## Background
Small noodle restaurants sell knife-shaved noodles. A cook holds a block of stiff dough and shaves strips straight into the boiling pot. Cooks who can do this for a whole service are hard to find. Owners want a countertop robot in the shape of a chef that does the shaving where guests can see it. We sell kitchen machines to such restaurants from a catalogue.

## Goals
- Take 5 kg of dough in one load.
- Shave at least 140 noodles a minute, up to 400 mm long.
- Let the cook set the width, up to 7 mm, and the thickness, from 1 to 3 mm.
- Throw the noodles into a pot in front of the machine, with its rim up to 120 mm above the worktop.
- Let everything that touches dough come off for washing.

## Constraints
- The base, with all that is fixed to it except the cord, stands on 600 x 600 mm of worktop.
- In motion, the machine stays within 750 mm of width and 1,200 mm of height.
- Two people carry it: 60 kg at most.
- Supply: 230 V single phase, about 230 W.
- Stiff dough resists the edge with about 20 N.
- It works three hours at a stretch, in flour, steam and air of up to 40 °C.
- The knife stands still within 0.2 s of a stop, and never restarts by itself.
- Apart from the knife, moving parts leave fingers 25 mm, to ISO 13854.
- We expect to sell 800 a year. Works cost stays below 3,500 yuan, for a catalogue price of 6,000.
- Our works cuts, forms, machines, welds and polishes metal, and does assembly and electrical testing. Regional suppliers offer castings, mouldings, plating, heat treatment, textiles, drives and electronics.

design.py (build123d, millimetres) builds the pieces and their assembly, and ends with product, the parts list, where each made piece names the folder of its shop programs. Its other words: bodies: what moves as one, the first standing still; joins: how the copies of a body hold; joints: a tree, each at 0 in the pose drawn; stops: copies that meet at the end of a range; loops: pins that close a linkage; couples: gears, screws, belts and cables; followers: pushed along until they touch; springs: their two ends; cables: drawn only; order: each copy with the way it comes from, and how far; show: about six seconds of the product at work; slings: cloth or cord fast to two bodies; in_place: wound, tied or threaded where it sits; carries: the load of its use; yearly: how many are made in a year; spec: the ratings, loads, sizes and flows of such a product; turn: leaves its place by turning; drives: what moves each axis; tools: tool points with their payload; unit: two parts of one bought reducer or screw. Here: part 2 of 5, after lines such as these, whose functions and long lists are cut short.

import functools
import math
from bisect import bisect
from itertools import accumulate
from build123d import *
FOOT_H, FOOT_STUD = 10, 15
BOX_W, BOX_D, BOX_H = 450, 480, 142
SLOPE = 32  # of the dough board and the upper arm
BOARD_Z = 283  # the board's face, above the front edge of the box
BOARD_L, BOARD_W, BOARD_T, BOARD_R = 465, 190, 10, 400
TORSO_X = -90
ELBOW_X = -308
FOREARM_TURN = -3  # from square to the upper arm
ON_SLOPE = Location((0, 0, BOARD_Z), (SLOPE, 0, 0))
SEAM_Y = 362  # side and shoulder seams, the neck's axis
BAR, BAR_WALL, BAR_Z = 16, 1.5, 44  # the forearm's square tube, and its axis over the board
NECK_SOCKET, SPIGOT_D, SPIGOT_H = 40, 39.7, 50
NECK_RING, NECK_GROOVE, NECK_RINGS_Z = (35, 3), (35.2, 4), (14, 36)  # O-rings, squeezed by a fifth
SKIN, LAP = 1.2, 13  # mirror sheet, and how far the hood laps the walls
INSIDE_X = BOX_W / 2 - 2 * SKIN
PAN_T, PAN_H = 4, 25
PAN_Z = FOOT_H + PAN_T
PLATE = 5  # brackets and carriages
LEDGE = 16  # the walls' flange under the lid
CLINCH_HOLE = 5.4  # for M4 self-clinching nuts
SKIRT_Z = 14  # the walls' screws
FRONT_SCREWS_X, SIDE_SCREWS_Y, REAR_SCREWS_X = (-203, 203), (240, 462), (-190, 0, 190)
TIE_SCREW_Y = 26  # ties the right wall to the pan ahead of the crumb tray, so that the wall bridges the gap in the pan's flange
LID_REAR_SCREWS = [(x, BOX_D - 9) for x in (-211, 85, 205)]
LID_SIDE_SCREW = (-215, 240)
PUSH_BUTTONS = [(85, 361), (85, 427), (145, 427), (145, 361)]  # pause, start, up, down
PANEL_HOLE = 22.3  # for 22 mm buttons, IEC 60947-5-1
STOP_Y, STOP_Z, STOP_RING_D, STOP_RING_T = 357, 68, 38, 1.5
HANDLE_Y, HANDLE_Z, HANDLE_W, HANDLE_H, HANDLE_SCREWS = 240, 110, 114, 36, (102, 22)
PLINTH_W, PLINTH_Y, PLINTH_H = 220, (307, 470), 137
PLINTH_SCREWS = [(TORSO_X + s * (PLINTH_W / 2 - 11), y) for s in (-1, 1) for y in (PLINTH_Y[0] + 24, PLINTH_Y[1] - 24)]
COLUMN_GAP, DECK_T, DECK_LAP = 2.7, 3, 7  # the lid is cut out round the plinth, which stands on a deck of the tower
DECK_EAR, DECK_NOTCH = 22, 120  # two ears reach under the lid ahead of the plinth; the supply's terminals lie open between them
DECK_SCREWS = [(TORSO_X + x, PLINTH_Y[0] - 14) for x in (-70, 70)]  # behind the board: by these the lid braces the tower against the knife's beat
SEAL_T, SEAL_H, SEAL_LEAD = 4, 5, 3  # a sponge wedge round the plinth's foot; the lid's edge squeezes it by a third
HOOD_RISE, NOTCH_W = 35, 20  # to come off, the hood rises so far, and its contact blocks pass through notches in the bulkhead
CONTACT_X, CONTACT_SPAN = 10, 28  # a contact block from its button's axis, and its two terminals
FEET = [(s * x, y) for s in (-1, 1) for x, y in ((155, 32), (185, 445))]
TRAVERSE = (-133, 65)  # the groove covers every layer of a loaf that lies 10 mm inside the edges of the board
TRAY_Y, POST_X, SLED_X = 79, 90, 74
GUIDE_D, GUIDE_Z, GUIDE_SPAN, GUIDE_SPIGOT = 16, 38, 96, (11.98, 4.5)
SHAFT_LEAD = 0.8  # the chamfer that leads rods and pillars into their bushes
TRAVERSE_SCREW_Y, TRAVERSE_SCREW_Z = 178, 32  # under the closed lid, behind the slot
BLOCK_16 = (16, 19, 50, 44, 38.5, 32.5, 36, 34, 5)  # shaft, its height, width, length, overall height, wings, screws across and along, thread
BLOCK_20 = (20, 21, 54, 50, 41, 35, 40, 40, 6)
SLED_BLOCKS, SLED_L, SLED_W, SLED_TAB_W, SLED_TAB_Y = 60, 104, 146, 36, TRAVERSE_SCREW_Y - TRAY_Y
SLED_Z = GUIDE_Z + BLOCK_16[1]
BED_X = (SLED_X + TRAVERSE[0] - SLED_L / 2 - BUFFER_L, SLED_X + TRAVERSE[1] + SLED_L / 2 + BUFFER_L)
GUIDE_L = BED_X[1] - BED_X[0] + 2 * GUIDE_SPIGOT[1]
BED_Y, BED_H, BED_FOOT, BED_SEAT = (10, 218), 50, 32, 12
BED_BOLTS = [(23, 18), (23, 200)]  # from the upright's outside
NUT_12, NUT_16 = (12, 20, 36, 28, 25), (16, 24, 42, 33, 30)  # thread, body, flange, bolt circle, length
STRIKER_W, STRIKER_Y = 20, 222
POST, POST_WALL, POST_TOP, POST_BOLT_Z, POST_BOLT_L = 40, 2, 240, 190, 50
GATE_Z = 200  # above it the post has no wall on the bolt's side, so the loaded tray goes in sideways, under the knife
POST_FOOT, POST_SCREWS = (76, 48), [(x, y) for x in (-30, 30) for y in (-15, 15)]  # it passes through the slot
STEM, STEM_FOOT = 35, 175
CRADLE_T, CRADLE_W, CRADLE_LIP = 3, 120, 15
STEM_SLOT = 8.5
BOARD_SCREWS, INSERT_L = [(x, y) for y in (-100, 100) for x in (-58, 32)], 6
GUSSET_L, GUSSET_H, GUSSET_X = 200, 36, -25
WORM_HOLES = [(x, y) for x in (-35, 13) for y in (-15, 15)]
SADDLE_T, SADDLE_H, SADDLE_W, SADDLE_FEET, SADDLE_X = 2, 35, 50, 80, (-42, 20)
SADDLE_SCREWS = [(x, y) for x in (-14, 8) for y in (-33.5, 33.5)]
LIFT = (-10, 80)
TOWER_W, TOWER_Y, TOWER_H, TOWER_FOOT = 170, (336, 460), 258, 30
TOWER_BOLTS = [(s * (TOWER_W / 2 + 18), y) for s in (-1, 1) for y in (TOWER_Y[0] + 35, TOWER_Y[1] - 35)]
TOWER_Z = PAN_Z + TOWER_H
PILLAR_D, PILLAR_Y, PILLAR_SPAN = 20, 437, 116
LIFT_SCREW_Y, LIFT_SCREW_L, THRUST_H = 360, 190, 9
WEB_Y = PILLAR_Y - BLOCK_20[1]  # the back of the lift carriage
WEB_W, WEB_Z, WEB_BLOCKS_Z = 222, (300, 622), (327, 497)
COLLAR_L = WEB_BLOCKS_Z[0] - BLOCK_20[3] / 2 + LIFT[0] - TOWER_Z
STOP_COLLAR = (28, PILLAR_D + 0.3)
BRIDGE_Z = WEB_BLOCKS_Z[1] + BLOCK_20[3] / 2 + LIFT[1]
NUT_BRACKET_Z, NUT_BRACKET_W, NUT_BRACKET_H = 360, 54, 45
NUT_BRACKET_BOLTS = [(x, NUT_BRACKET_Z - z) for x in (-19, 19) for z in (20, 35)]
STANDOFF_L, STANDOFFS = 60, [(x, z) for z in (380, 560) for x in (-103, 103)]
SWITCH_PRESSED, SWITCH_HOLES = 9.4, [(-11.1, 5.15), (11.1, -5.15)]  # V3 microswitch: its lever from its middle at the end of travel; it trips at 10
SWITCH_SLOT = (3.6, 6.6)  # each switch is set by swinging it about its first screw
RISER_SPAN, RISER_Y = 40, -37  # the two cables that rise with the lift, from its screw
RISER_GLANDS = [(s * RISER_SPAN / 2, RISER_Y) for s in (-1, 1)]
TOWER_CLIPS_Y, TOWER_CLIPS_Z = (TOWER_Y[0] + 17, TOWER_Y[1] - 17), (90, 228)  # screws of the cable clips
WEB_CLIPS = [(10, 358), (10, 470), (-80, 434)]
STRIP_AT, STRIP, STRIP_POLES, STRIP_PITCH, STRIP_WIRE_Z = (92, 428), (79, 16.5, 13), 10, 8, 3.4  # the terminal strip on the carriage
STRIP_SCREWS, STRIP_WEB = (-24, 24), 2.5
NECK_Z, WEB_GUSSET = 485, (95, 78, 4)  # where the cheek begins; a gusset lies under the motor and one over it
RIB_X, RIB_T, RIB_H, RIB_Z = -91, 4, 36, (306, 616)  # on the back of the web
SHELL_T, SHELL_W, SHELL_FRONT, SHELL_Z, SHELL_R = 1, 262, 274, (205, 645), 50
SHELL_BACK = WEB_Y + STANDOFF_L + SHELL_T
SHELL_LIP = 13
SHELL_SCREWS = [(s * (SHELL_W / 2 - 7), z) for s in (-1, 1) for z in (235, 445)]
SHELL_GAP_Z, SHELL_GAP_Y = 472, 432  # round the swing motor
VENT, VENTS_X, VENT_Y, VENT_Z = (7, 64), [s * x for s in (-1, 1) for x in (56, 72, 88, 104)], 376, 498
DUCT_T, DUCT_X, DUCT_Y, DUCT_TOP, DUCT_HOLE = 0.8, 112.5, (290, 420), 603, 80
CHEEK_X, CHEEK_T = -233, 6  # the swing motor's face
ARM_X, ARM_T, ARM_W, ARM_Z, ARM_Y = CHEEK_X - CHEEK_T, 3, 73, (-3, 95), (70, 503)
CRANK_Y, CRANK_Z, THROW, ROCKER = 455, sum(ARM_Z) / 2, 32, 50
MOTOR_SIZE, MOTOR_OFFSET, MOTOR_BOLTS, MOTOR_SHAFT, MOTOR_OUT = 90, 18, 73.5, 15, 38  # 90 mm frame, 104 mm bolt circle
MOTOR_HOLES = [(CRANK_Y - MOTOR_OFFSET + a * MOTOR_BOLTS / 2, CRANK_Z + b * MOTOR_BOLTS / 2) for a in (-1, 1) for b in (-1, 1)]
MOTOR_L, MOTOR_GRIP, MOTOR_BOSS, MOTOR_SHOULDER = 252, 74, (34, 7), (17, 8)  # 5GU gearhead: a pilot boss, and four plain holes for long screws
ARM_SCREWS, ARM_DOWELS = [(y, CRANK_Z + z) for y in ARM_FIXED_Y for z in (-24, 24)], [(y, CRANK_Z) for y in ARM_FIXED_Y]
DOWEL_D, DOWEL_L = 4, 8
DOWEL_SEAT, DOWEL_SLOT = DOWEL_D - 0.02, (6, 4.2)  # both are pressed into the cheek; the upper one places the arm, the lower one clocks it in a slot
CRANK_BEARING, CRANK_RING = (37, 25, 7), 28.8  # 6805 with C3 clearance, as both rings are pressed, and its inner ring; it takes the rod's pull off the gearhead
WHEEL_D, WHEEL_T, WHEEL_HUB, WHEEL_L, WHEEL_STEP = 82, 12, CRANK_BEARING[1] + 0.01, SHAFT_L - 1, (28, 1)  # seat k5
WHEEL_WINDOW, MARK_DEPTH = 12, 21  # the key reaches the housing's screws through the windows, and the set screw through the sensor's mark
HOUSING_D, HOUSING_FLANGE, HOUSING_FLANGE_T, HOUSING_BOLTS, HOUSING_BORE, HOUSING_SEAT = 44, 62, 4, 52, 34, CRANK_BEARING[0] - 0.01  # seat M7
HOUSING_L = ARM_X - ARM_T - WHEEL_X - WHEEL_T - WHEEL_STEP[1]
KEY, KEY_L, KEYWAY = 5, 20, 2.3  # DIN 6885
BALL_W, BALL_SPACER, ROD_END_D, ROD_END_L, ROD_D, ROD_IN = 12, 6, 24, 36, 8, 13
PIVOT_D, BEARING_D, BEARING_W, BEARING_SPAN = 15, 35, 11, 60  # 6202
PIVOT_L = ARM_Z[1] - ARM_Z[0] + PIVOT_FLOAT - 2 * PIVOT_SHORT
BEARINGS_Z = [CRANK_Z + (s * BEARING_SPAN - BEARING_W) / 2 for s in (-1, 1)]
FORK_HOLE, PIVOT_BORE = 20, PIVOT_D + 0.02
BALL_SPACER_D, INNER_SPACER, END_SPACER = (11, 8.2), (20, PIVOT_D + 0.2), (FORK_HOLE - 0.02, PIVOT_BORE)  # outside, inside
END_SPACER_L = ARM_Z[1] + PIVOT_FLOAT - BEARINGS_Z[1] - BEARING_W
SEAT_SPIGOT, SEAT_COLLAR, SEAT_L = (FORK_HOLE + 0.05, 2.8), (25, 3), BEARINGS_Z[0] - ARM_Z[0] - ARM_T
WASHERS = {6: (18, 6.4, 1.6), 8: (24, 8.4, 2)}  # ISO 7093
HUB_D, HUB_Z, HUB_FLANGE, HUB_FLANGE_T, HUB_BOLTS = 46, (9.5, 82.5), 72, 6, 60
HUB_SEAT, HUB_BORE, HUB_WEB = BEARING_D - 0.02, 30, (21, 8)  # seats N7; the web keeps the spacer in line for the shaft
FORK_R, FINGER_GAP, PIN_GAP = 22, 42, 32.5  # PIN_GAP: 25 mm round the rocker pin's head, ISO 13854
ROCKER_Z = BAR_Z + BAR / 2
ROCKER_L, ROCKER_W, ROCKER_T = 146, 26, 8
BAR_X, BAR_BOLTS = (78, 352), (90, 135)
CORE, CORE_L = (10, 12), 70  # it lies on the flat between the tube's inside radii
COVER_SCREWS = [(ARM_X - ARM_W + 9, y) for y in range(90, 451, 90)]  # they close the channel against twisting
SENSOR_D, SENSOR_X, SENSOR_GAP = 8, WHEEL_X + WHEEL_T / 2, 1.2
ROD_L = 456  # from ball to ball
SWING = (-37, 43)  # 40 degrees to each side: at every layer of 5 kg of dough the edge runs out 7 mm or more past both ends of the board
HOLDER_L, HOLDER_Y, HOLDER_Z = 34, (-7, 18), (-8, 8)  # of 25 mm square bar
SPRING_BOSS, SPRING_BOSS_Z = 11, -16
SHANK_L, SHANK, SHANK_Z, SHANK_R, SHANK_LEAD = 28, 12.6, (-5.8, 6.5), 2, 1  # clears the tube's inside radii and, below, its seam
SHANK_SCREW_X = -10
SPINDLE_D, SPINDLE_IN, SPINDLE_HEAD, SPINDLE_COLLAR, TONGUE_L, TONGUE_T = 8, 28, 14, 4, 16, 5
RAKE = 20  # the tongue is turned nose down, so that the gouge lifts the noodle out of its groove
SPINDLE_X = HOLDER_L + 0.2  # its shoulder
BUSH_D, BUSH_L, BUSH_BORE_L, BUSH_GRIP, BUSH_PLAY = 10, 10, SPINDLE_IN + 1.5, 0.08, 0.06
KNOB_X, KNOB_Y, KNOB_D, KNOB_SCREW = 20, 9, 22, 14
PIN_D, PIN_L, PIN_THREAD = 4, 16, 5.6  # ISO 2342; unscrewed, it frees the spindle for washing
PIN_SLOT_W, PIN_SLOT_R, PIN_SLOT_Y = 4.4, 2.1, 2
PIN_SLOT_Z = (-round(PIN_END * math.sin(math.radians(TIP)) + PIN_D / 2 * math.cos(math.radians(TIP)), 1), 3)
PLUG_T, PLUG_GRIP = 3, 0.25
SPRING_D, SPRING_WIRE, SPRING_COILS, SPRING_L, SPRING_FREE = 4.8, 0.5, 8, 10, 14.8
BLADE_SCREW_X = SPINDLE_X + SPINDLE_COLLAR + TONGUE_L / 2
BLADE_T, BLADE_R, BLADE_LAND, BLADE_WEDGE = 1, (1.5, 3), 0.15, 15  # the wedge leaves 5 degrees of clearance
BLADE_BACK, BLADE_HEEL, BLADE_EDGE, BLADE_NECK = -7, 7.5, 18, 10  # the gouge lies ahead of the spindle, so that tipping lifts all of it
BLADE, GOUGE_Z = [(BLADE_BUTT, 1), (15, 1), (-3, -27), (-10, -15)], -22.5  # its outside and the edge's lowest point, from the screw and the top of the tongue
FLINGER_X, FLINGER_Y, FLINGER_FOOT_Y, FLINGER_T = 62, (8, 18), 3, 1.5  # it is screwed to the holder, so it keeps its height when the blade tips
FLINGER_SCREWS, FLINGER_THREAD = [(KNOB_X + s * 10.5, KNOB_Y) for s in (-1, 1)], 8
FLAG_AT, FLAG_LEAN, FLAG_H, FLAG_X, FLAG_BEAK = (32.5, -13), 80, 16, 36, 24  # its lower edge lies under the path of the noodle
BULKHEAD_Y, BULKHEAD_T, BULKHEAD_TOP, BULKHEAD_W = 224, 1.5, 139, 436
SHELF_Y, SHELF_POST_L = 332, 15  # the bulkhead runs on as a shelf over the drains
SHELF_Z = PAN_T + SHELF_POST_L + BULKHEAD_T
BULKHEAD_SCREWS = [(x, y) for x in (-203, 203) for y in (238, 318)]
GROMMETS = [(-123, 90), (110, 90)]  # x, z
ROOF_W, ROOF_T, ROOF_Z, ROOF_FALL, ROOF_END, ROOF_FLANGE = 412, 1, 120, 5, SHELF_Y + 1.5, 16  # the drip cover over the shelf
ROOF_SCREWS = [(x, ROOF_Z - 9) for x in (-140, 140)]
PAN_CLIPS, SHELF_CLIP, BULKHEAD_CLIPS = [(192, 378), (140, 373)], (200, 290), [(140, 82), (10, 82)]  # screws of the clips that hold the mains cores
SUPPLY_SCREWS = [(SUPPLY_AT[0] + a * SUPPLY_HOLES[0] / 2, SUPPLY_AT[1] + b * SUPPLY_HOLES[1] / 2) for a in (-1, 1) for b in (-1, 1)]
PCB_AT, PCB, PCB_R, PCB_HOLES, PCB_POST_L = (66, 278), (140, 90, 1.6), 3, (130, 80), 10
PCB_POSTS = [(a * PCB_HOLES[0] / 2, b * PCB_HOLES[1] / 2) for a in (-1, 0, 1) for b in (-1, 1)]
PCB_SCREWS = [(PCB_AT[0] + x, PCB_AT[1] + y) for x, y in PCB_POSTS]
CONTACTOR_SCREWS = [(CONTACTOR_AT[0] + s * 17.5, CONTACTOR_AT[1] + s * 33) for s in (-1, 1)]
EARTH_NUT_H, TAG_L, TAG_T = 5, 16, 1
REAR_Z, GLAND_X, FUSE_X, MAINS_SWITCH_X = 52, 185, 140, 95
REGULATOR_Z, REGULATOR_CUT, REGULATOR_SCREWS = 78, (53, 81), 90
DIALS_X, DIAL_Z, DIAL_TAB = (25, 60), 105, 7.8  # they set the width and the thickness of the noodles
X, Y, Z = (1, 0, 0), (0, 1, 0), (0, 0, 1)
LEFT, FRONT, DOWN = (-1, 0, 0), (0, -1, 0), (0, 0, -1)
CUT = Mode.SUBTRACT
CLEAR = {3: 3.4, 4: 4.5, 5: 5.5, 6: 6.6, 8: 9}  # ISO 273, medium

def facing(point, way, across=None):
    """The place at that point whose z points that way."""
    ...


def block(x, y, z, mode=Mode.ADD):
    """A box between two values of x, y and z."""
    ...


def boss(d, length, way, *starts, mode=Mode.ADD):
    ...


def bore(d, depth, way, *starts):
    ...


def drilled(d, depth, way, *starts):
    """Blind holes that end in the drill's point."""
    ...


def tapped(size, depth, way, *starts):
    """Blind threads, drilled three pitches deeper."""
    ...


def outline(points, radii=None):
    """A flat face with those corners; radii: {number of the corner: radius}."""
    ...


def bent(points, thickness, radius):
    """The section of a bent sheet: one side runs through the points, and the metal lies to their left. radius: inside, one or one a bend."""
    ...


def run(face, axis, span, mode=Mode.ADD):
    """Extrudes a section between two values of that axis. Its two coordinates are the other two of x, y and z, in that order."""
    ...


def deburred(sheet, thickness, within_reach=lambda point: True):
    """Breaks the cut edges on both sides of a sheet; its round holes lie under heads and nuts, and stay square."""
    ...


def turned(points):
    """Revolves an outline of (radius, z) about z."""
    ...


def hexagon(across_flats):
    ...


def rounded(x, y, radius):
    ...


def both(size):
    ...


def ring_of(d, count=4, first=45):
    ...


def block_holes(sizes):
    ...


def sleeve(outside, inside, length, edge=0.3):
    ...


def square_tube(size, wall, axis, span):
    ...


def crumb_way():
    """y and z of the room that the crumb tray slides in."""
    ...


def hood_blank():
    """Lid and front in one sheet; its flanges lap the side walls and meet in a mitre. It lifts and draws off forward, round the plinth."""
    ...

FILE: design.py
def make_hood():
    """The edges of each mitre cover each other."""
    return deburred(hood_blank(), SKIN, lambda point: point.Y > LAP + 1 or point.Z < BOX_H - LAP - 1)


def handle_screws():
    return [(HANDLE_Y + y, HANDLE_Z + z) for y in both(HANDLE_SCREWS[0]) for z in both(HANDLE_SCREWS[1])]


def side_wall(side):
    """side: 1 the figure's left, -1 its right."""
    outside, top = INSIDE_X + SKIN, BOX_H - SKIN
    with BuildPart() as wall:
        run(bent([(side * outside, 0), (side * outside, top), (side * (outside - LEDGE), top)][::side], SKIN, SKIN), Y, (2 * SKIN + 0.2, BOX_D - LEDGE - 4))
        block((side * INSIDE_X, side * outside), (BOX_D - LEDGE - 4, BOX_D), (0, top - 2 * SKIN - 1))
        bore(CLEAR[4], SKIN, (side, 0, 0), *[(side * INSIDE_X, y, z) for y, z in [(y, SKIRT_Z) for y in SIDE_SCREWS_Y] + handle_screws()])
        if side > 0:
            bore(PANEL_HOLE, SKIN, X, (INSIDE_X, STOP_Y, STOP_Z))
        else:
            bore(CLINCH_HOLE, SKIN, DOWN, (*LID_SIDE_SCREW, top))
            run(rounded(*crumb_way(), 1), X, (-outside, -INSIDE_X), CUT)
            bore(CLEAR[4], SKIN, LEFT, (-INSIDE_X, TIE_SCREW_Y, SKIRT_Z))
    return wall.part


def make_left_wall():
    return deburred(side_wall(1), SKIN)


def make_right_wall():
    return deburred(side_wall(-1), SKIN)


def rear_wall_blank():
    top, sheet = BOX_H - SKIN, (BOX_D - SKIN, BOX_D)
    with BuildPart() as wall:
        run(bent([(BOX_D, 0), (BOX_D, top), (BOX_D - LEDGE, top)], SKIN, SKIN), X, both(2 * INSIDE_X - 0.4))
        bore(CLINCH_HOLE, SKIN, DOWN, *[(x, y, top) for x, y in LID_REAR_SCREWS])
        bore(CLEAR[4], SKIN, FRONT, *[(x, BOX_D, SKIRT_Z) for x in REAR_SCREWS_X])
        bore(16.2, SKIN, FRONT, (GLAND_X, BOX_D, REAR_Z))  # cable gland M16
        bore(12.2, SKIN, FRONT, (FUSE_X, BOX_D, REAR_Z))  # 5 x 20 fuse holder
        block([MAINS_SWITCH_X + x for x in both(19.2)], sheet, [REAR_Z + z for z in both(12.9)], CUT)  # rocker switch
        block([TORSO_X + x for x in both(REGULATOR_CUT[0])], sheet, [REGULATOR_Z + z for z in both(REGULATOR_CUT[1])], CUT)
        bore(CLINCH_HOLE, SKIN, FRONT, *[(TORSO_X, BOX_D, REGULATOR_Z + z) for z in both(REGULATOR_SCREWS)])
        for d, aside in ((7.3, 0), (3, DIAL_TAB)):  # 16 mm potentiometers: bush and tab
            bore(d, SKIN, FRONT, *[(x - aside, BOX_D, DIAL_Z) for x in DIALS_X])
    return wall.part


def make_rear_wall():
    return deburred(rear_wall_blank(), SKIN)


def make_plinth_half():
    """Two of them are butt welded, and the seams polished out."""
    half, (front, rear) = PLINTH_W / 2, both(PLINTH_Y[1] - PLINTH_Y[0])
    with BuildPart() as plinth:
        run(bent([(0, front), (half, front), (half, rear), (0, rear)], SKIN, SKIN), Z, (2 * SKIN + 1, PLINTH_H))
        run(bent([(half - 19, 0), (half, 0), (half, 10)], SKIN, SKIN), Y, (front + 2 * SKIN + 1, rear - 2 * SKIN - 1))
        for y in ((front, front + SKIN), (rear - SKIN, rear)):
            block((0, half - 2 * SKIN - 1), y, (0, 10))
        bore(CLEAR[4], SKIN, Z, *[(half - 11, y, 0) for y in both(PLINTH_SCREWS[1][1] - PLINTH_SCREWS[0][1])])
    return plinth.part


def make_plinth_seal():
    deep = PLINTH_Y[1] - PLINTH_Y[0]
    with BuildPart() as seal:
        run(rounded(both(PLINTH_W + 2 * SEAL_T), both(deep + 2 * SEAL_T), 2 * SKIN + SEAL_T), Z, (0, SEAL_H))
        chamfer(seal.faces().sort_by(Axis.Z)[-1].edges(), SEAL_LEAD)
        run(rounded(both(PLINTH_W), both(deep), 2 * SKIN), Z, (0, SEAL_H), CUT)
    return seal.part


def traverse_switches():
    """On the bulkhead's front: where the striker presses them at each end."""
    ends = (SLED_X + TRAVERSE[0] - STRIKER_W / 2 - SWITCH_PRESSED, SLED_X + TRAVERSE[1] + STRIKER_W / 2 + SWITCH_PRESSED)
    return [facing((ends[0], BULKHEAD_Y, SLED_Z + 16), FRONT, DOWN), facing((ends[1], BULKHEAD_Y, SLED_Z - 11), FRONT, Z)]


def switch_screws(switches):
    return [at * Location((x, y, 0)) for at in switches for x, y in SWITCH_HOLES]


def switch_seats(switches, wall):
    """A pivot hole and a setting slot behind each switch."""
    for at in switches:
        pivot, slot = switch_screws([at])
        bore(3.1, wall, -Plane(at).z_dir, pivot.position)
        extrude(slot * rounded(*map(both, SWITCH_SLOT), SWITCH_SLOT[0] / 2 - 0.1), amount=wall, dir=-Plane(at).z_dir, mode=CUT)


def make_bulkhead():  # keeps flour off the electrics, and holds them clear of the pan
    under = SHELF_Z - BULKHEAD_T
    with BuildPart() as bulkhead:
        run(bent([(BULKHEAD_Y, BULKHEAD_TOP), (BULKHEAD_Y, under), (SHELF_Y - BULKHEAD_T, under), (SHELF_Y - BULKHEAD_T, PAN_T)], BULKHEAD_T, BULKHEAD_T), X, both(BULKHEAD_W))
        for x in both(BULKHEAD_W):
            run(outline([(x - 4, PAN_T), (x + 4, PAN_T), (x, PAN_T + 4)]), Y, (SHELF_Y - BULKHEAD_T, SHELF_Y), CUT)  # clears the pan's bend
        for d, spots in ((CLEAR[4], BULKHEAD_SCREWS), (CLEAR[3], SUPPLY_SCREWS), (4.2, PCB_SCREWS), (CLINCH_HOLE, [*CONTACTOR_SCREWS, SHELF_CLIP])):  # 4.2 for self-clinching standoffs M3
            bore(d, BULKHEAD_T, Z, *[(x, y, under) for x, y in spots])
        for d, spots in ((16, GROMMETS), (CLEAR[4], ROOF_SCREWS), (CLINCH_HOLE, BULKHEAD_CLIPS)):
            bore(d, BULKHEAD_T, Y, *[(x, BULKHEAD_Y, z) for x, z in spots])
        for x in {x - CONTACT_X for x, _ in PUSH_BUTTONS}:
            run(rounded([x + v for v in both(NOTCH_W)], (ROOF_Z, 2 * BOX_H), 4), Y, (BULKHEAD_Y, BULKHEAD_Y + BULKHEAD_T), CUT)
        switch_seats(traverse_switches(), BULKHEAD_T)
    return bulkhead.part


def make_drip_cover():  # roofs supply, board and contactor, and sheds behind their shelf
    front, low = BULKHEAD_Y + BULKHEAD_T, ROOF_Z - ROOF_FLANGE
    eaves = ROOF_Z - (ROOF_END - front) * math.tan(math.radians(ROOF_FALL))
    with BuildPart() as cover:
        run(bent([(ROOF_END, low), (ROOF_END, eaves), (front, ROOF_Z), (front, low)], ROOF_T, ROOF_T), X, both(ROOF_W))
        bore(CLINCH_HOLE, ROOF_T, Y, *[(x, front, z) for x, z in ROOF_SCREWS])
    return cover.part


# ---------------------------------------------------------------- traverse
def bed_bolts():
    return [(end + side * (x - PLATE), y) for end, side in zip(BED_X, (1, -1)) for x, y in BED_BOLTS]


def bed_end(side):
    """x from the upright's outside, z from the pan; the feet point to that side."""
    way, (_, arch_top) = crumb_way()
    with BuildPart() as bracket:
        run(bent([(0, BED_H), (0, 0), (side * BED_FOOT, 0)][::side], PLATE, PLATE), Y, BED_Y)
        run(rounded(way, (-PLATE, arch_top - PAN_T), 1), X, both(2 * BED_FOOT), CUT)
        bore(CLEAR[5], PLATE, Z, *[(side * x, y, 0) for x, y in BED_BOLTS])
        seats = [(TRAY_Y + y, GUIDE_Z) for y in both(GUIDE_SPAN)] + [(TRAVERSE_SCREW_Y, TRAVERSE_SCREW_Z)]
        bore(BED_SEAT, PLATE, (side, 0, 0), *[(0, y, z - PAN_T) for y, z in seats])  # H7, for the rods' spigots and the sintered bush
        if side > 0:
            bore(4, PLATE, X, *[(0, TRAVERSE_SCREW_Y + y, TRAVERSE_SCREW_Z - PAN_T - x) for x, y in SADDLE_SCREWS])
    return bracket.part


def make_bed_bracket():
    return bed_end(1)


def make_end_bracket():
    return bed_end(-1)


def shafting(d, length, size, spigot=None):
    """Hardened, ground h6 and chromed as sold, tapped at both ends. spigot: diameter and length of a step at each end."""
    end_d, end_l = spigot or (d, 0)
    with BuildPart() as rod:
        boss(end_d, length, Z, (0, 0, 0))
        boss(d, length - 2 * end_l, Z, (0, 0, end_l))
        chamfer([e for e in rod.edges().filter_by(GeomType.CIRCLE) if e.radius == d / 2 or e.arc_center.Z in (0, length)], SHAFT_LEAD)
        tapped(size, 2 * size + 2, Z, (0, 0, 0))
        tapped(size, 2 * size + 2, DOWN, (0, 0, length))
    return rod.part


def make_guide_rod():
    return shafting(GUIDE_D, GUIDE_L, 6, GUIDE_SPIGOT)


def sled_screws():
    return [(x + along, y + across) for x in both(SLED_BLOCKS) for y in both(GUIDE_SPAN) for across, along in block_holes(BLOCK_16)]


def make_sled():  # the traverse's carriage; the post is bolted to it and its one bend lies beside the blocks, so it stays flat
    half, drop, post = SLED_L / 2, SLED_Z - TRAVERSE_SCREW_Z, POST_X - SLED_X
    tab = [SLED_TAB_Y + y for y in both(SLED_TAB_W)]
    with BuildPart() as sled:
        run(rounded((-half - 2, half + 2), both(SLED_W), 5), Z, (0, PLATE))
        block((3 * PLATE - half, 0), (0, tab[1]), (0, PLATE))
        block(both(STRIKER_W), (0, STRIKER_Y - TRAY_Y), (0, PLATE))
        run(bent([(0, PLATE), (-half, PLATE), (-half, -drop - 20)], PLATE, PLATE), Y, tab)
        bore(CLEAR[5], PLATE, Z, *[(x, y, 0) for x, y in sled_screws()])
        bore(5, PLATE, Z, *[(post + x, y, 0) for x, y in POST_SCREWS])
        bore(10, PLATE, Z, (post, 0, 0))  # drains the post into the crumb tray
        bore(14, PLATE, X, (-half, SLED_TAB_Y, -drop))
        bore(CLEAR[4], PLATE, X, *[(-half, SLED_TAB_Y + y, z - drop) for y, z in ring_of(NUT_12[3])])
    return sled.part


def make_post_foot():
    with BuildPart() as foot:
        run(rounded(*map(both, POST_FOOT), 5), Z, (0, PLATE))
        bore(CLEAR[5], PLATE, Z, *[(x, y, 0) for x, y in POST_SCREWS])
        bore(10, PLATE, Z, (0, 0, 0))
    return foot.part


def make_post():
    foot = SLED_Z + 2 * PLATE
    with BuildPart() as post:
        square_tube(POST, POST_WALL, Z, (0, POST_TOP - foot))
        bore(8.5, POST_WALL, LEFT, (POST / 2, 0, POST_BOLT_Z - foot))
        block((POST / 2 - 2 * POST_WALL, POST / 2), both(POST), (GATE_Z - foot, POST_TOP - foot), CUT)
    return post.part


def stem_height():
    """From its foot to the underside of the cradle, along its axis."""
    return BOARD_Z + TRAY_Y * math.tan(math.radians(SLOPE)) - (BOARD_T + CRADLE_T) / math.cos(math.radians(SLOPE)) - FOOT_H - STEM_FOOT


def stem_slot_length():
    """To the centre of its round end, which hangs on the M8 bolt."""
    return POST_BOLT_Z - STEM_FOOT - (STEM_SLOT - 8) / 2


def make_stem():
    with BuildPart() as stem:
        square_tube(STEM, POST_WALL, Z, (0, stem_height() + STEM))
        split(bisect_by=Plane(Location((0, 0, stem_height()), (SLOPE, 0, 0))), keep=Keep.BOTTOM)
        bore(STEM_SLOT, POST_WALL, LEFT, (STEM / 2, 0, stem_slot_length()))
        block((STEM / 2 - POST_WALL, STEM / 2), both(STEM_SLOT), (0, stem_slot_length()), CUT)
    return stem.part


def crescent(width, length):
    """Both long edges are arcs of the blade's sweep."""
    sag = BOARD_R - math.sqrt(BOARD_R ** 2 - length ** 2 / 4)
    arcs = [Edge.make_three_point_arc((x - sag, -length / 2), (x, 0), (x - sag, length / 2)) for x in both(width)]
    return Face(Wire([*arcs, *(Edge.make_line(arcs[0] @ t, arcs[1] @ t) for t in (0, 1))])), sag


def make_dough_board():
    with BuildPart() as board:
        run(crescent(BOARD_W, BOARD_L)[0], Z, (-BOARD_T, 0))
        bore(4, INSERT_L + 1, Z, *[(x, y, -BOARD_T) for x, y in BOARD_SCREWS])
    return board.part


def cradle_blank():
    under, end = -BOARD_T - CRADLE_T, BOARD_L / 2 + 2 * CRADLE_T
    plate, sag = crescent(CRADLE_W, BOARD_L - 10)
    with BuildPart() as cradle:
        run(plate, Z, (under, -BOARD_T))
        for side in (-1, 1):
            lip = [(side * (BOARD_L / 2 - 5), under), (side * end, under), (side * end, under + CRADLE_LIP)]
            run(bent(lip[::side], CRADLE_T, CRADLE_T), X, [x - sag for x in both(CRADLE_W)])
        bore(3.8, CRADLE_T, Z, *[(x, y, under) for x, y in BOARD_SCREWS])  # the board may swell in the wash
    return cradle.part


def make_cradle():
    return deburred(cradle_blank(), CRADLE_T)


def gusset_corners():
    rise = GUSSET_L * math.tan(math.radians(SLOPE))
    return [(0, 0), (-GUSSET_L, -rise), (-GUSSET_L, -rise - 6), (0, -GUSSET_H)]


def make_gusset():
    with BuildPart() as gusset:
        run(outline(gusset_corners()), X, both(CRADLE_T))
    return gusset.part


def make_motor_saddle():
    leg, foot = SADDLE_W / 2, SADDLE_FEET / 2
    with BuildPart() as saddle:
        section = [(-foot, SADDLE_H - SADDLE_T), (-leg, SADDLE_H - SADDLE_T), (-leg, 0), (leg, 0), (leg, SADDLE_H - SADDLE_T), (foot, SADDLE_H - SADDLE_T)]
        run(bent(section, SADDLE_T, SADDLE_T), X, SADDLE_X)
        bore(14, SADDLE_T, Z, (0, 0, 0))
        bore(CLEAR[4], SADDLE_T, Z, *[(x, y, 0) for x, y in WORM_HOLES], *[(x, y, SADDLE_H - SADDLE_T) for x, y in SADDLE_SCREWS])
    return saddle.part


# ---------------------------------------------------------------- lift
def make_tower_leg():  # x from the column's middle, y from its own
    leg, deep = TOWER_W / 2, TOWER_Y[1] - TOWER_Y[0]
    with BuildPart() as tower:
        run(bent([(leg + TOWER_FOOT, PLATE), (leg, PLATE), (leg, TOWER_H - PLATE)], PLATE, PLATE), Y, both(deep))
        run(rounded(both(deep - 48), (40, TOWER_H - 35), 15), X, (leg - PLATE, leg), CUT)
        bore(5, PLATE, Z, *[(x, y - sum(TOWER_Y) / 2, 0) for x, y in TOWER_BOLTS if x > 0])
        bore(7, PLATE, Z, (TORSO_X - FEET[1][0], sum(TOWER_Y) / 2 - FEET[1][1], 0))  # clears the stud of a foot
        bore(4, PLATE, LEFT, *[(leg, y - sum(TOWER_Y) / 2, z - PAN_Z) for y in TOWER_CLIPS_Y for z in TOWER_CLIPS_Z])
    return tower.part


def make_tower_top():  # arc welded to the legs, then reamed
    with BuildPart() as top:
        block(both(TOWER_W), TOWER_Y, (-PLATE, 0))
        bore(PILLAR_D + 0.02, PLATE, DOWN, *[(x, PILLAR_Y, 0) for x in both(PILLAR_SPAN)])
        bore(16, PLATE, DOWN, (0, LIFT_SCREW_Y, 0))  # H7, for the sintered bush
        bore(4, PLATE, DOWN, *[(y, LIFT_SCREW_Y - x, 0) for x, y in SADDLE_SCREWS])
    return top.part


def make_deck():  # welded round the tower's legs; it carries the plinth, and the lid is screwed to its ears
    with BuildPart() as deck:
        run(rounded(both(PLINTH_W + 2 * DECK_LAP), (PLINTH_Y[0] - DECK_EAR, TOWER_Y[1]), 4), Z, (-DECK_T, 0))
        run(rounded(both(DECK_NOTCH), (0, PLINTH_Y[0] - DECK_LAP), 4), Z, (-DECK_T, 0), CUT)
        run(rounded(both(TOWER_W), (PLINTH_Y[0] + 4, BOX_D), 2), Z, (-DECK_T, 0), CUT)
        bore(4, DECK_T, DOWN, *[(x - TORSO_X, y, 0) for x, y in PLINTH_SCREWS + DECK_SCREWS])
    return deck.part


def make_pillar():
    return shafting(PILLAR_D, BRIDGE_Z - PAN_Z, 8)


def make_stop_collar():  # keeps the blade 10 mm off the board
    with BuildPart() as collar:
        add(sleeve(*STOP_COLLAR, COLLAR_L, 0.5))
        bore(4, STOP_COLLAR[0] / 2, FRONT, (0, STOP_COLLAR[0] / 2, COLLAR_L / 2))
    return collar.part


def make_bridge():
    with BuildPart() as bridge:
        run(rounded(both(PILLAR_SPAN + 32), both(38), 8), Z, (0, PLATE))
        bore(CLEAR[8], PLATE, Z, *[(x, 0, 0) for x in both(PILLAR_SPAN)])
    return bridge.part


def web_screws():
    return [(x + across, z + along) for x in both(PILLAR_SPAN) for z in WEB_BLOCKS_Z for across, along in block_holes(BLOCK_20)]


def lift_switches():
    """On the carriage's back; the lower one meets the tower, the upper one the bridge."""
    return [facing((0, WEB_Y, TOWER_Z - LIFT[0] + SWITCH_PRESSED), Y, X), facing((0, WEB_Y, BRIDGE_Z - LIFT[1] - SWITCH_PRESSED), Y, LEFT)]


def sloped(y, z):
    """From the slope's frame to y and z of the product."""
    return tuple((ON_SLOPE * Location((0, y, z))).position)[1:]

def make_lift_carriage():  # x from the column's middle
    half, cheek, front, (low, top) = WEB_W / 2, CHEEK_X - TORSO_X, WEB_Y - PLATE, WEB_Z
    shoulder, switch = STANDOFFS[-1][1] + 12, BRIDGE_Z - LIFT[1] + 16
    with BuildPart() as carriage:
        corners = [(-half, low), (half, low), (half, shoulder), (half - 20, shoulder), (half - 20, switch), (20, switch), (cheek + WEB_GUSSET[0] + 8, top), (cheek, top), (cheek, NECK_Z), (-half, NECK_Z - 15)]
        run(outline(corners, {0: 8, 1: 8, 2: 8, 3: 8, 4: 8, 5: 8, 6: 8, 9: 8}), Y, (front, WEB_Y))
        block(both(44), (front, WEB_Y), (low - 17.2, low))  # carries the lower switch
        run(rounded((RIB_X + 22, half - 26), (WEB_BLOCKS_Z[0] + 45, WEB_BLOCKS_Z[1] - 35), 12), Y, (front, WEB_Y), CUT)
        bore(CLEAR[6], PLATE, Y, *[(x, front, z) for x, z in web_screws() + STANDOFFS])
        for size, spots in ((5, NUT_BRACKET_BOLTS), (4, WEB_CLIPS), (2.5, [(STRIP_AT[0], STRIP_AT[1] + z) for z in STRIP_SCREWS])):
            bore(size, PLATE, Y, *[(x, front, z) for x, z in spots])
        switch_seats(lift_switches(), PLATE)
    return carriage.part


def housing_screws():
    return [(CRANK_Y + y, CRANK_Z + z) for y, z in ring_of(HOUSING_BOLTS)]


def make_cheek():  # welded across the web's end; its seats are reamed and tapped after welding
    face, nose = CHEEK_X - TORSO_X, WEB_Y - PLATE - WEB_GUSSET[1] - 8
    with BuildPart() as cheek:
        corners = [(WEB_Y, NECK_Z), (WEB_Y, WEB_Z[1]), (nose, WEB_Z[1]), sloped(CRANK_Y - MOTOR_OFFSET - MOTOR_SIZE / 2 - 4, CRANK_Z + MOTOR_SIZE / 2), (nose, NECK_Z)]
        run(outline(corners, {2: 8, 3: 8, 4: 8}), X, (face - CHEEK_T, face))
        for d, spots in ((MOTOR_BOSS[0], [(CRANK_Y, CRANK_Z)]), (6, MOTOR_HOLES), (5, ARM_SCREWS), (4, housing_screws()), (DOWEL_SEAT, ARM_DOWELS)):
            bore(d, CHEEK_T, LEFT, *[(face, *sloped(y, z)) for y, z in spots])
    return cheek.part


def make_web_gusset():  # two of them box the cheek to the web
    long, deep, thick = WEB_GUSSET
    with BuildPart() as gusset:
        run(outline([(0, -deep), (4, -deep), (long, -4), (long, 0), (PLATE + 1, 0), (0, -PLATE - 1)]), Z, (0, thick))
    return gusset.part


def make_web_rib():  # leads the arm's moment down to the lower block
    low, top = RIB_Z
    with BuildPart() as rib:
        run(outline([(0, low), (4, low), (RIB_H, NECK_Z - 30), (RIB_H, NECK_Z + 40), (4, top), (0, top)], {2: 20, 3: 20}), X, both(RIB_T))
    return rib.part


def make_nut_bracket():
    back = WEB_Y - PLATE - LIFT_SCREW_Y
    with BuildPart() as bracket:
        run(bent([(back, -NUT_BRACKET_H), (back, 0), (-24, 0)], PLATE, PLATE), X, both(NUT_BRACKET_W))
        run(rounded(both(RISER_SPAN + 30), (RISER_Y - 15, RISER_Y + 21), 6), Z, (-PLATE, 0))
        bore(16, PLATE, DOWN, *[(x, y, 0) for x, y in RISER_GLANDS])  # M16 x 1.5, for the glands that hold the rising cables
        bore(18, PLATE, DOWN, (0, 0, 0))
        bore(CLEAR[4], PLATE, DOWN, *[(x, y, 0) for x, y in ring_of(NUT_16[3])])
        bore(CLEAR[5], PLATE, FRONT, *[(x, back, z - NUT_BRACKET_Z) for x, z in NUT_BRACKET_BOLTS])
    return bracket.part


def vent(*middle):
    """The swing motor's fan drives its warm air out by these slots, and down through the open hem."""
    return rounded(*[[at + v for v in both(size)] for at, size in zip(middle, VENT)], 3)


def make_torso_back():
    half, front, (low, top) = SHELL_W / 2, SHELL_FRONT + SHELL_T, SHELL_Z
    crown, radius = top - SHELL_T - 0.5, SHELL_R - 0.5
    with BuildPart() as shell:
        run(bent([(half, front + 10), (half, SHELL_BACK), (-half, SHELL_BACK), (-half, front + 10)], SHELL_T, SHELL_T), Z, (low, top - SHELL_R - 5))
        for side in (-1, 1):
            run(bent([(side * (half - SHELL_LIP), front), (side * half, front), (side * half, front + 10)][::side], SHELL_T, SHELL_T), Z, (low, SHELL_GAP_Z - 7))
            cheek = outline([(front + 3, low), (SHELL_BACK - 3, low), (SHELL_BACK - 3, crown), (front + 3, crown)], {2: radius, 3: radius})
            run(cheek, X, (side * half, side * (half - SHELL_T)))
        block((-half, 1 - half + SHELL_T), (front, SHELL_GAP_Y), (SHELL_GAP_Z, top), CUT)
        bore(CLEAR[6], SHELL_T, FRONT, *[(x, SHELL_BACK, z) for x, z in STANDOFFS])
        bore(CLINCH_HOLE, SHELL_T, Y, *[(x, front, z) for x, z in SHELL_SCREWS])
        for x in VENTS_X:
            run(vent(x, VENT_Z), Y, (SHELL_BACK - SHELL_T, SHELL_BACK), CUT)
    return shell.part


def make_air_duct():  # the swing motor's fan draws room air up through it from under the hem
    wall, (near, far), corner = SHELL_W / 2 - SHELL_T, DUCT_Y, 2 * DUCT_T + 0.5
    with BuildPart() as duct:
        run(bent([(wall, far), (DUCT_X, far), (DUCT_X, near), (wall, near)], DUCT_T, DUCT_T), Z, (SHELL_Z[0], DUCT_TOP - corner))
        run(bent([(wall, DUCT_TOP), (DUCT_X, DUCT_TOP), (DUCT_X, DUCT_TOP - 10)], DUCT_T, DUCT_T), Y, (near + corner, far - corner))
        bore(DUCT_HOLE, DUCT_T, X, (DUCT_X, *sloped(CRANK_Y - MOTOR_OFFSET, CRANK_Z)))
    return duct.part


def make_torso_front():  # chest and shoulders
    back, (low, top) = SHELL_BACK + SHELL_T, SHELL_Z
    with BuildPart() as shell:
        run(bent([(back, STANDOFFS[-1][1] - 15), (back, top), (SHELL_FRONT, top), (SHELL_FRONT, low)], SHELL_T, SHELL_R), X, both(SHELL_W))
        bore(CLEAR[6], SHELL_T, FRONT, *[(x, back, z) for x, z in STANDOFFS[2:]])
        bore(CLEAR[4], SHELL_T, Y, *[(x, SHELL_FRONT, z) for x, z in SHELL_SCREWS])
        bore(CLEAR[6], SHELL_T, DOWN, (0, SEAM_Y, top))
        for x in VENTS_X:
            run(vent(x, VENT_Y), Z, (top - SHELL_T, top), CUT)
    return shell.part


def make_neck_spigot():
    radius = SPIGOT_D / 2
    with BuildPart() as spigot:
        turned([(0, 0), (radius - 0.5, 0), (radius, 0.5), (radius, SPIGOT_H - 5), (radius - 2, SPIGOT_H), (0, SPIGOT_H)])
        for low, high in ([z + v for v in both(NECK_GROOVE[1])] for z in NECK_RINGS_Z):
            revolve(Plane.XZ * outline([(NECK_GROOVE[0] / 2, low), (radius, low), (radius, high), (NECK_GROOVE[0] / 2, high)]), Axis.Z, mode=CUT)
        tapped(6, 20, Z, (0, 0, 0))
    return spigot.part


# ---------------------------------------------------------------- knife arm
def make_upper_arm():
    edge, (low, high) = ARM_X - ARM_W, ARM_Z
    root, pins = ARM_X - 2 * ARM_T - 2, [ring_of(2 * ROCKER, 1, FOREARM_TURN + turn)[0] for turn in (*SWING, sum(SWING) / 2)]
    with BuildPart() as arm:
        run(bent([(edge, low), (ARM_X, low), (ARM_X, high), (edge, high)], ARM_T, ARM_T), Y, ARM_Y)
        flanks = [(ELBOW_X + x, y) for x, y in ring_of(2 * FORK_R - 1, 2, 160)]
        for z in (low, high - ARM_T):
            run(outline([(root, ARM_Y[0]), (edge, ARM_Y[0]), (edge, ARM_Y[0] - 16), *flanks, (root, ARM_Y[0] - 16)]), Z, (z, z + ARM_T))
            boss(2 * FORK_R, ARM_T, Z, (ELBOW_X, 0, z))
            bore(FORK_HOLE, ARM_T, Z, (ELBOW_X, 0, z))  # H7, reamed in line
            bore(3, ARM_T, Z, *[(x, y, z) for x, y in COVER_SCREWS])
        # neither the rocker nor its pin can shear a finger
        bore(2 * PIN_GAP, ARM_T, DOWN, *[(ELBOW_X + x, y, high) for x, y in pins])
        run(rounded((ARM_Y[0] - 10, ARM_Y[0] + FINGER_GAP), (low + 16, high - 14), 8), X, (ARM_X - ARM_T, ARM_X), CUT)
        bore(SENSOR_D, ARM_T, Z, (SENSOR_X, CRANK_Y, low))  # M8 x 1
        for d, spots in ((MOTOR_BOSS[0] + 2, [(CRANK_Y, CRANK_Z)]), (CLEAR[6], MOTOR_HOLES), (CLEAR[5], ARM_SCREWS), (CLEAR[4], housing_screws()), (DOWEL_D, ARM_DOWELS[1:])):
            bore(d, ARM_T, LEFT, *[(ARM_X, y, z) for y, z in spots])
        with BuildSketch(Plane.YZ.offset(ARM_X)), Locations(ARM_DOWELS[0]):
            SlotOverall(*DOWEL_SLOT)
        extrude(amount=-ARM_T, mode=CUT)
    return arm.part


def make_arm_cover():
    outside, low, high, end = ARM_X - ARM_W - 2 * SKIN, ARM_Z[0] - SKIN, ARM_Z[1] + SKIN, ARM_Y[1] + 2 * SKIN
    with BuildPart() as cover:
        run(bent([(outside + 20, high), (outside, high), (outside, low), (outside + 20, low)], SKIN, SKIN), Y, (ARM_Y[0] - 10, ARM_Y[1] - 1))
        run(bent([(ARM_X - 8, end), (outside, end), (outside, ARM_Y[1] - 10)], SKIN, SKIN), Z, (low + 2 * SKIN + 1, high - 2 * SKIN - 1))
        for z in (low, high - SKIN):
            bore(CLEAR[3], SKIN, Z, *[(x, y, z) for x, y in COVER_SCREWS])
    return cover.part


def make_eccentric():  # z from its outer face, the crank pin on x
    rim, hub, hole, (step, step_t) = WHEEL_D / 2, WHEEL_HUB / 2, MOTOR_SHAFT / 2, WHEEL_STEP
    with BuildPart() as wheel:
        turned([(hole, 0), (rim, 0), (rim, WHEEL_T), (step / 2, WHEEL_T), (step / 2, WHEEL_T + step_t), (hub, WHEEL_T + step_t), (hub, WHEEL_L), (hole, WHEEL_L)])
        chamfer([e for e in wheel.edges().filter_by(GeomType.CIRCLE) if e.radius == rim or e.arc_center.Z in (0, WHEEL_L)], 0.5)
        block((0, hole + KEYWAY), both(KEY), (0, WHEEL_L), CUT)
        bore(8, WHEEL_T, Z, (THROW, 0, 0))
        bore(WHEEL_WINDOW, WHEEL_T, Z, *[(x, y, 0) for x, y in ring_of(HOUSING_BOLTS)])
        drilled(SENSOR_D, MARK_DEPTH, Y, (0, -rim, WHEEL_T / 2))  # the stroke sensor sees this mark as the knife turns beyond the board's upper end
        bore(6, rim, Y, (0, -rim, WHEEL_T / 2))
    return wheel.part


def make_crank_housing():  # z from the arm's web; it finds its place on the motor's shaft before its screws are drawn tight
    hole, body, flange = HOUSING_BORE / 2, HOUSING_D / 2, HOUSING_FLANGE / 2
    with BuildPart() as housing:
        turned([(hole, 0), (flange, 0), (flange, HOUSING_FLANGE_T), (body, HOUSING_FLANGE_T), (body, HOUSING_L), (hole, HOUSING_L)])
        bore(HOUSING_SEAT, CRANK_BEARING[2], DOWN, (0, 0, HOUSING_L))
        ends = housing.faces().sort_by(Axis.Z)
        chamfer(ends[0].edges() + ends[-1].edges(), 0.5)
        bore(CLEAR[4], HOUSING_FLANGE_T, Z, *[(x, y, 0) for x, y in ring_of(HOUSING_BOLTS)])
    return housing.part


def make_ball_spacer():
    return sleeve(*BALL_SPACER_D, BALL_SPACER, 0.2)


def make_rod():  # M8 at both ends
    with BuildPart() as rod:
        boss(ROD_D, ROD_L - 2 * (ROD_END_L - ROD_IN), Z, (0, 0, 0))
    return rod.part


def make_pivot_shaft():
    with BuildPart() as shaft:
        boss(PIVOT_D, PIVOT_L, Z, (0, 0, 0))
        chamfer(shaft.edges().filter_by(GeomType.CIRCLE), 0.5)
        tapped(8, 16, Z, (0, 0, 0))
        tapped(8, 16, DOWN, (0, 0, PIVOT_L))
    return shaft.part


def make_pivot_seat():  # pressed into the lower prong
    hole, (spigot, deep), (collar, high), nose = PIVOT_BORE / 2, SEAT_SPIGOT, SEAT_COLLAR, INNER_SPACER[0] / 2
    with BuildPart() as seat:
        turned([(hole, -deep), (spigot / 2, -deep), (spigot / 2, 0), (collar / 2, 0), (collar / 2, high), (nose, high), (nose, SEAT_L), (hole, SEAT_L)])
        ends = seat.faces().sort_by(Axis.Z)
        chamfer(ends[0].edges() + ends[-1].edges(), 0.3)
    return seat.part


def make_end_spacer():  # slides in through the upper prong
    return sleeve(*END_SPACER, END_SPACER_L)


def make_inner_spacer():
    return sleeve(*INNER_SPACER, BEARING_SPAN - BEARING_W)


def make_hub():  # a 6202 is pressed in from each end, up to a shoulder
    (low, high), body, flange, (web_d, web_t) = HUB_Z, HUB_D / 2, HUB_FLANGE / 2, HUB_WEB
    with BuildPart() as hub:
        turned([(web_d / 2, low), (body, low), (body, ROCKER_Z - HUB_FLANGE_T), (flange, ROCKER_Z - HUB_FLANGE_T), (flange, ROCKER_Z), (body, ROCKER_Z), (body, high), (web_d / 2, high)])
        for way, end in ((Z, low), (DOWN, high)):
            bore(HUB_BORE, (high - low - web_t) / 2, way, (0, 0, end))
            bore(HUB_SEAT, BEARINGS_Z[0] + BEARING_W - low, way, (0, 0, end))
        ends = hub.faces().sort_by(Axis.Z)
        chamfer(ends[0].edges() + ends[-1].edges(), 0.5)
        bore(5, HUB_FLANGE_T, DOWN, *[(x, y, ROCKER_Z) for x, y in ring_of(HUB_BOLTS)])
    return hub.part


def make_rocker():
    with BuildPart() as rocker:
        with BuildSketch() as plan:
            Circle(HUB_FLANGE / 2 + 3)
            Polygon((0, -30), (ROCKER_L, -ROCKER_W / 2 + 2), (ROCKER_L, ROCKER_W / 2 - 2), (0, 30), align=None)
            fillet(plan.vertices().group_by(Axis.X)[-1], 6)
        extrude(amount=ROCKER_T)
        bore(HUB_D + 0.4, ROCKER_T, Z, (0, 0, 0))
        bore(CLEAR[5], ROCKER_T, Z, *[(x, y, 0) for x, y in ring_of(HUB_BOLTS)], *[(x, 0, 0) for x in BAR_BOLTS])
        bore(8.1, ROCKER_T, Z, (ROCKER, 0, 0))
    return rocker.part


def make_forearm_bar():
    with BuildPart() as bar:
        square_tube(BAR, BAR_WALL, X, BAR_X)
        bore(CLEAR[5], BAR_WALL, DOWN, *[(x, 0, BAR / 2) for x in (*BAR_BOLTS, BAR_X[1] + SHANK_SCREW_X)])
    return bar.part


def make_bar_core():  # takes the threads inside the forearm bar, whose top wall it lies against
    with BuildPart() as core:
        block((BAR_X[0], BAR_X[0] + CORE_L), *map(both, CORE))
        bore(5, CORE[1], DOWN, *[(x, 0, CORE[1] / 2) for x in BAR_BOLTS])
    return core.part


# ---------------------------------------------------------------- cutter
def make_holder():
    with BuildPart() as holder:
        block((0, HOLDER_L), HOLDER_Y, HOLDER_Z)
        boss(SPRING_BOSS, HOLDER_Z[0] - SPRING_BOSS_Z, Z, (KNOB_X, KNOB_Y, SPRING_BOSS_Z))
        run(rounded(both(SHANK), SHANK_Z, SHANK_R), X, (-SHANK_L, 0))
        chamfer(holder.faces().sort_by(Axis.X)[0].edges(), SHANK_LEAD)
        bore(BUSH_D, BUSH_BORE_L, LEFT, (HOLDER_L, 0, 0))  # H7
        drilled(BUSH_D - 0.2, BUSH_BORE_L + 0.5, LEFT, (HOLDER_L, 0, 0))
        run(rounded([KNOB_X + x for x in both(PIN_SLOT_W)], PIN_SLOT_Z, PIN_SLOT_R), Y, (PIN_SLOT_Y, HOLDER_Y[1]), CUT)
        bore(5, HOLDER_Z[1], DOWN, (KNOB_X, KNOB_Y, HOLDER_Z[1]))
        bore(6, -SPRING_BOSS_Z, Z, (KNOB_X, KNOB_Y, SPRING_BOSS_Z))
        tapped(3, FLINGER_THREAD, DOWN, *[(x, y, HOLDER_Z[1]) for x, y in FLINGER_SCREWS])
        bore(5, SHANK, DOWN, (SHANK_SCREW_X, 0, SHANK_Z[1]))
    return holder.part


def make_slot_plug():  # shuts dough out of the pin's slot
    with BuildPart() as plug:
        run(rounded(both(PIN_SLOT_W + 2 * PLUG_GRIP), (PIN_SLOT_Z[0] - PLUG_GRIP, PIN_SLOT_Z[1] + PLUG_GRIP), PIN_SLOT_R + PLUG_GRIP), Y, (-PLUG_T, 0))
    return plug.part


def pin_way():
    """In the spindle's frame, whose z is square to the tongue."""
    return Vector(Y).rotate(Axis.X, -RAKE)


def make_spindle():  # x from its shoulder
    with BuildPart() as spindle:
        boss(SPINDLE_D, SPINDLE_IN, LEFT, (0, 0, 0))
        chamfer(spindle.faces().sort_by(Axis.X)[0].edges(), 0.5)
        boss(SPINDLE_HEAD, SPINDLE_COLLAR + TONGUE_L, X, (0, 0, 0))
        for side in (-1, 1):
            block((SPINDLE_COLLAR, SPINDLE_COLLAR + TONGUE_L), both(SPINDLE_HEAD), (side * TONGUE_T / 2, side * SPINDLE_HEAD), CUT)
        bore(5, TONGUE_T, Z, (BLADE_SCREW_X - SPINDLE_X, 0, -TONGUE_T / 2))
        bore(PIN_D, SPINDLE_D, pin_way(), Vector(KNOB_X - SPINDLE_X, 0, 0) - pin_way() * SPINDLE_D / 2)
    return spindle.part


def blade_blank():
    with BuildPart() as blade:
        run(bent(BLADE[::-1], BLADE_T, BLADE_R[::-1]), Z, (BLADE_BACK, BLADE_EDGE))
        flank = Location(Plane(BLADE[1], x_dir=Vector(BLADE[2]) - Vector(BLADE[1])))
        run(flank * outline([(BLADE_NECK, -3), (2 * BLADE_NECK, -30), (45, -30), (45, 3), (BLADE_NECK, 3)]), Z, (BLADE_BACK, BLADE_HEEL), CUT)
        bore(CLEAR[5], BLADE_T, Y, (0, 0, 0))
    return blade.part


def blade_edge():
    """The outer side of the blade's section, at its cutting end."""
    around = outline(BLADE, {1: BLADE_R[0] + BLADE_T, 2: BLADE_R[1] + BLADE_T}).outer_wire().moved(Location((0, 0, BLADE_EDGE)))
    return Wire(around.edges().sort_by_distance((Vector(BLADE[0]) + Vector(BLADE[-1])) / 2)[1:])


def make_blade():
    """A gouge; it cuts toward +z."""
    ground, outside = BLADE_T - BLADE_LAND, blade_edge()
    with BuildPart() as blade:
        add(blade_blank())
        end = blade.faces().sort_by(Axis.Z)[-1]
        chamfer(end.edges().filter_by(lambda edge: outside.distance_to(edge @ 0.5) < 0.01), ground, ground / math.tan(math.radians(BLADE_WEDGE)), reference=end)
    return blade.part


def make_flinger():
    """Its flag follows the gouge, takes the noodle as it leaves and throws it forward."""
    (near, far), side, lean, leg, top = FLINGER_Y, FLINGER_X, math.radians(FLAG_LEAN), 6, HOLDER_Z[1] + FLINGER_T
    flag, heel = Plane((0, *FLAG_AT), x_dir=X, z_dir=(0, math.cos(lean), math.sin(lean))), FLINGER_SCREWS[0][0] - 5
    foot, head = [tuple(flag.from_local_coords((0, -leg, z)))[1:] for z in (0, FLAG_H)]
    with BuildPart() as flinger:
        run(outline([(heel, far), (heel, FLINGER_FOOT_Y), (HOLDER_L, FLINGER_FOOT_Y), (HOLDER_L + leg, near), (side - leg, near), (side - leg, far)], {0: 3, 1: 3}), Z, (HOLDER_Z[1], top))
        run(bent([(side, top - leg), (side, top), (side - leg, top)], FLINGER_T, FLINGER_T), Y, FLINGER_Y)
        run(outline([(near, top - leg), (far, top - leg), head, foot, (near, HOLDER_Z[0])], {4: 3}), X, (side - FLINGER_T, side))
        extrude(flag * bent([(side, -leg), (side, 0), (side - leg, 0)], FLINGER_T, FLINGER_T), amount=FLAG_H, dir=flag.z_dir)
        face = outline([(side - leg, 0), (FLAG_X, 0), (FLAG_BEAK, FLAG_H - 3), (FLAG_BEAK, FLAG_H), (side - leg, FLAG_H)], {1: 5, 2: 1.5, 3: 1.5})
        extrude(flag * (Plane.XZ * face), amount=FLINGER_T, dir=-flag.y_dir)
        for d, spots in ((CLEAR[5], [(KNOB_X, KNOB_Y)]), (CLEAR[3], FLINGER_SCREWS)):
            bore(d, FLINGER_T, DOWN, *[(x, y, top) for x, y in spots])
    return flinger.part


def make_blade_spring():
    return sleeve(SPRING_D, SPRING_D - 2 * SPRING_WIRE, SPRING_L, 0)


def make_control_board():
    with BuildPart() as board:
        run(rounded(both(PCB[0]), both(PCB[1]), PCB_R), Z, (0, PCB[2]))
        bore(3.2, PCB[2], Z, *[(x, y, 0) for x, y in PCB_POSTS])
    return board.part


# ---------------------------------------------------------------- bought parts
HEADS = {"ISO4762": {3: (5.5, 3), 4: (7, 4), 5: (8.5, 5), 6: (10, 6), 8: (13, 8)}, "ISO7380": {3: (5.7, 1.65), 4: (7.6, 2.2), 5: (9.5, 2.75), 6: (10.5, 3.3), 8: (14, 4.4)},
         "ISO7045": {2.5: (5, 2.1), 3: (5.6, 2.4), 4: (8, 3.1)}}
SOCKETS = {3: 2.5, 4: 2.5, 5: 3, 6: 4, 8: 5}
NUTS = {"ISO4032": {3: (5.5, 2.4), 5: (8, 4.7), 6: (10, 5.2), 8: (13, 6.8)}, "ISO4035": {5: (8, 2.7), 8: (13, 4)}, "ISO7040": {5: (8, 4.7), 8: (13, 6.8)}}
CLIPS, CLIP_W, CLIP_T, CLIP_REACH = {"Mains clip": 8, "Riser clip": 7, "Lead clip": 5, "Small clip": 3}, 10, 1.2, 8  # P-clips, by what they hold


@functools.cache
def make_screw(standard, size, length):
    across, high = HEADS[standard][size]
    edge = {"ISO4762": 0.1 * high, "ISO7380": 0.8 * high}.get(standard, 0.6 * high)
    point, tip = 0.1 * size, 0.4 * size
    with BuildPart() as screw:
        revolve(Plane.XZ * outline([(0, -length), (tip, -length), (size / 2, point - length), (size / 2, 0), (across / 2, 0), (across / 2, high), (0, high)], {5: edge}), Axis.Z)
        if standard in ("ISO4762", "ISO7380"):
            run(hexagon(SOCKETS[size]), Z, (0.45 * high, high), CUT)
        else:
            for x, y in ((size, size / 4), (size / 4, size)):
                block(both(x), both(y), (0.45 * high, high), CUT)
    return screw.part


@functools.cache
def make_set_screw(size, length):
    with BuildPart() as screw:
        boss(size, length, DOWN, (0, 0, 0))
        chamfer(screw.faces().sort_by(Axis.Z)[0].edges(), 0.1 * size)
        run(hexagon(size / 2), Z, (-0.39 * length, 0), CUT)
    return screw.part


@functools.cache
def make_nut(standard, size):
    across, high = NUTS[standard][size]
    with BuildPart() as nut:
        run(hexagon(across), Z, (0, high))
        if standard == "ISO7040":
            turned([(0, high), (0.47 * across, high), (0.4 * across, high + 0.3 * size), (0, high + 0.3 * size)])
        bore(size, 2 * high, Z, (0, 0, 0))
    return nut.part


def make_flange_nut():
    """M5, DIN 6923."""
    with BuildPart() as nut:
        turned([(0, 0), (5.9, 0), (5.9, 1), (3.9, 1.8), (0, 1.8)])
        run(hexagon(8), Z, (0, EARTH_NUT_H))
        bore(5, EARTH_NUT_H, Z, (0, 0, 0))
    return nut.part


def make_spindle_pin():
    """z from its slotted end."""
    with BuildPart() as pin:
        boss(PIN_D, PIN_L, DOWN, (0, 0, 0))
        chamfer(pin.faces().sort_by(Axis.Z)[0].edges(), 0.4)
        block(both(PIN_D), both(0.6), (-1.4, 0), CUT)
    return pin.part


def make_post_bolt():
    with BuildPart() as bolt:
        boss(8, POST_BOLT_L, DOWN, (0, 0, 0))
        chamfer(bolt.faces().sort_by(Axis.Z)[0].edges(), 0.8)
        run(hexagon(13), Z, (0, 5.3))
    return bolt.part


def make_clinch_nut():
    with BuildPart() as nut:
        turned([(2, -0.9), (CLINCH_HOLE / 2, -0.9), (CLINCH_HOLE / 2, 0), (3.95, 0), (3.95, 2), (2, 2)])
    return nut.part


def make_clinch_standoff():
    return sleeve(4.2, 3, PCB_POST_L, 0)


def make_standoff():
    with BuildPart() as standoff:
        run(hexagon(10), Z, (0, STANDOFF_L))
        bore(6, 14, Z, (0, 0, 0))
        bore(6, 14, DOWN, (0, 0, STANDOFF_L))
    return standoff.part


def make_shelf_post():
    with BuildPart() as post:
        run(hexagon(7), Z, (0, SHELF_POST_L))
        boss(4, 8, DOWN, (0, 0, 0))
        bore(4, 8, DOWN, (0, 0, SHELF_POST_L))
    return post.part


def make_washer(size):
    return sleeve(*WASHERS[size], 0)


def make_dowel(d, length):
    with BuildPart() as dowel:
        boss(d, length, Z, (0, 0, 0))
        chamfer(dowel.edges().filter_by(GeomType.CIRCLE), 0.1 * d)
    return dowel.part


def make_foot_rubber():
    with BuildPart() as foot:
        turned([(0, -FOOT_H), (10.5, -FOOT_H), (12.5, -2), (0, -2)])
    return foot.part


def make_foot_stud():
    with BuildPart() as stud:
        turned([(0, -2), (12.5, -2), (12.5, 0), (3, 0), (3, FOOT_STUD), (0, FOOT_STUD)])
    return stud.part


def make_ball_bush(sizes):
    shaft, high, wide, long, overall, wing, _, _, thread = sizes
    with BuildPart() as bush:
        run(outline([(-wide / 2, 0), (wide / 2, 0), (wide / 2, wing), (wide / 4, wing), (wide / 5, overall), (-wide / 5, overall), (-wide / 4, wing), (-wide / 2, wing)]), Y, both(long))
        bore(shaft + 0.04, long, Y, (0, -long / 2, high))
        bore(thread, 12, Z, *[(x, y, 0) for x, y in block_holes(sizes)])
    return bush.part
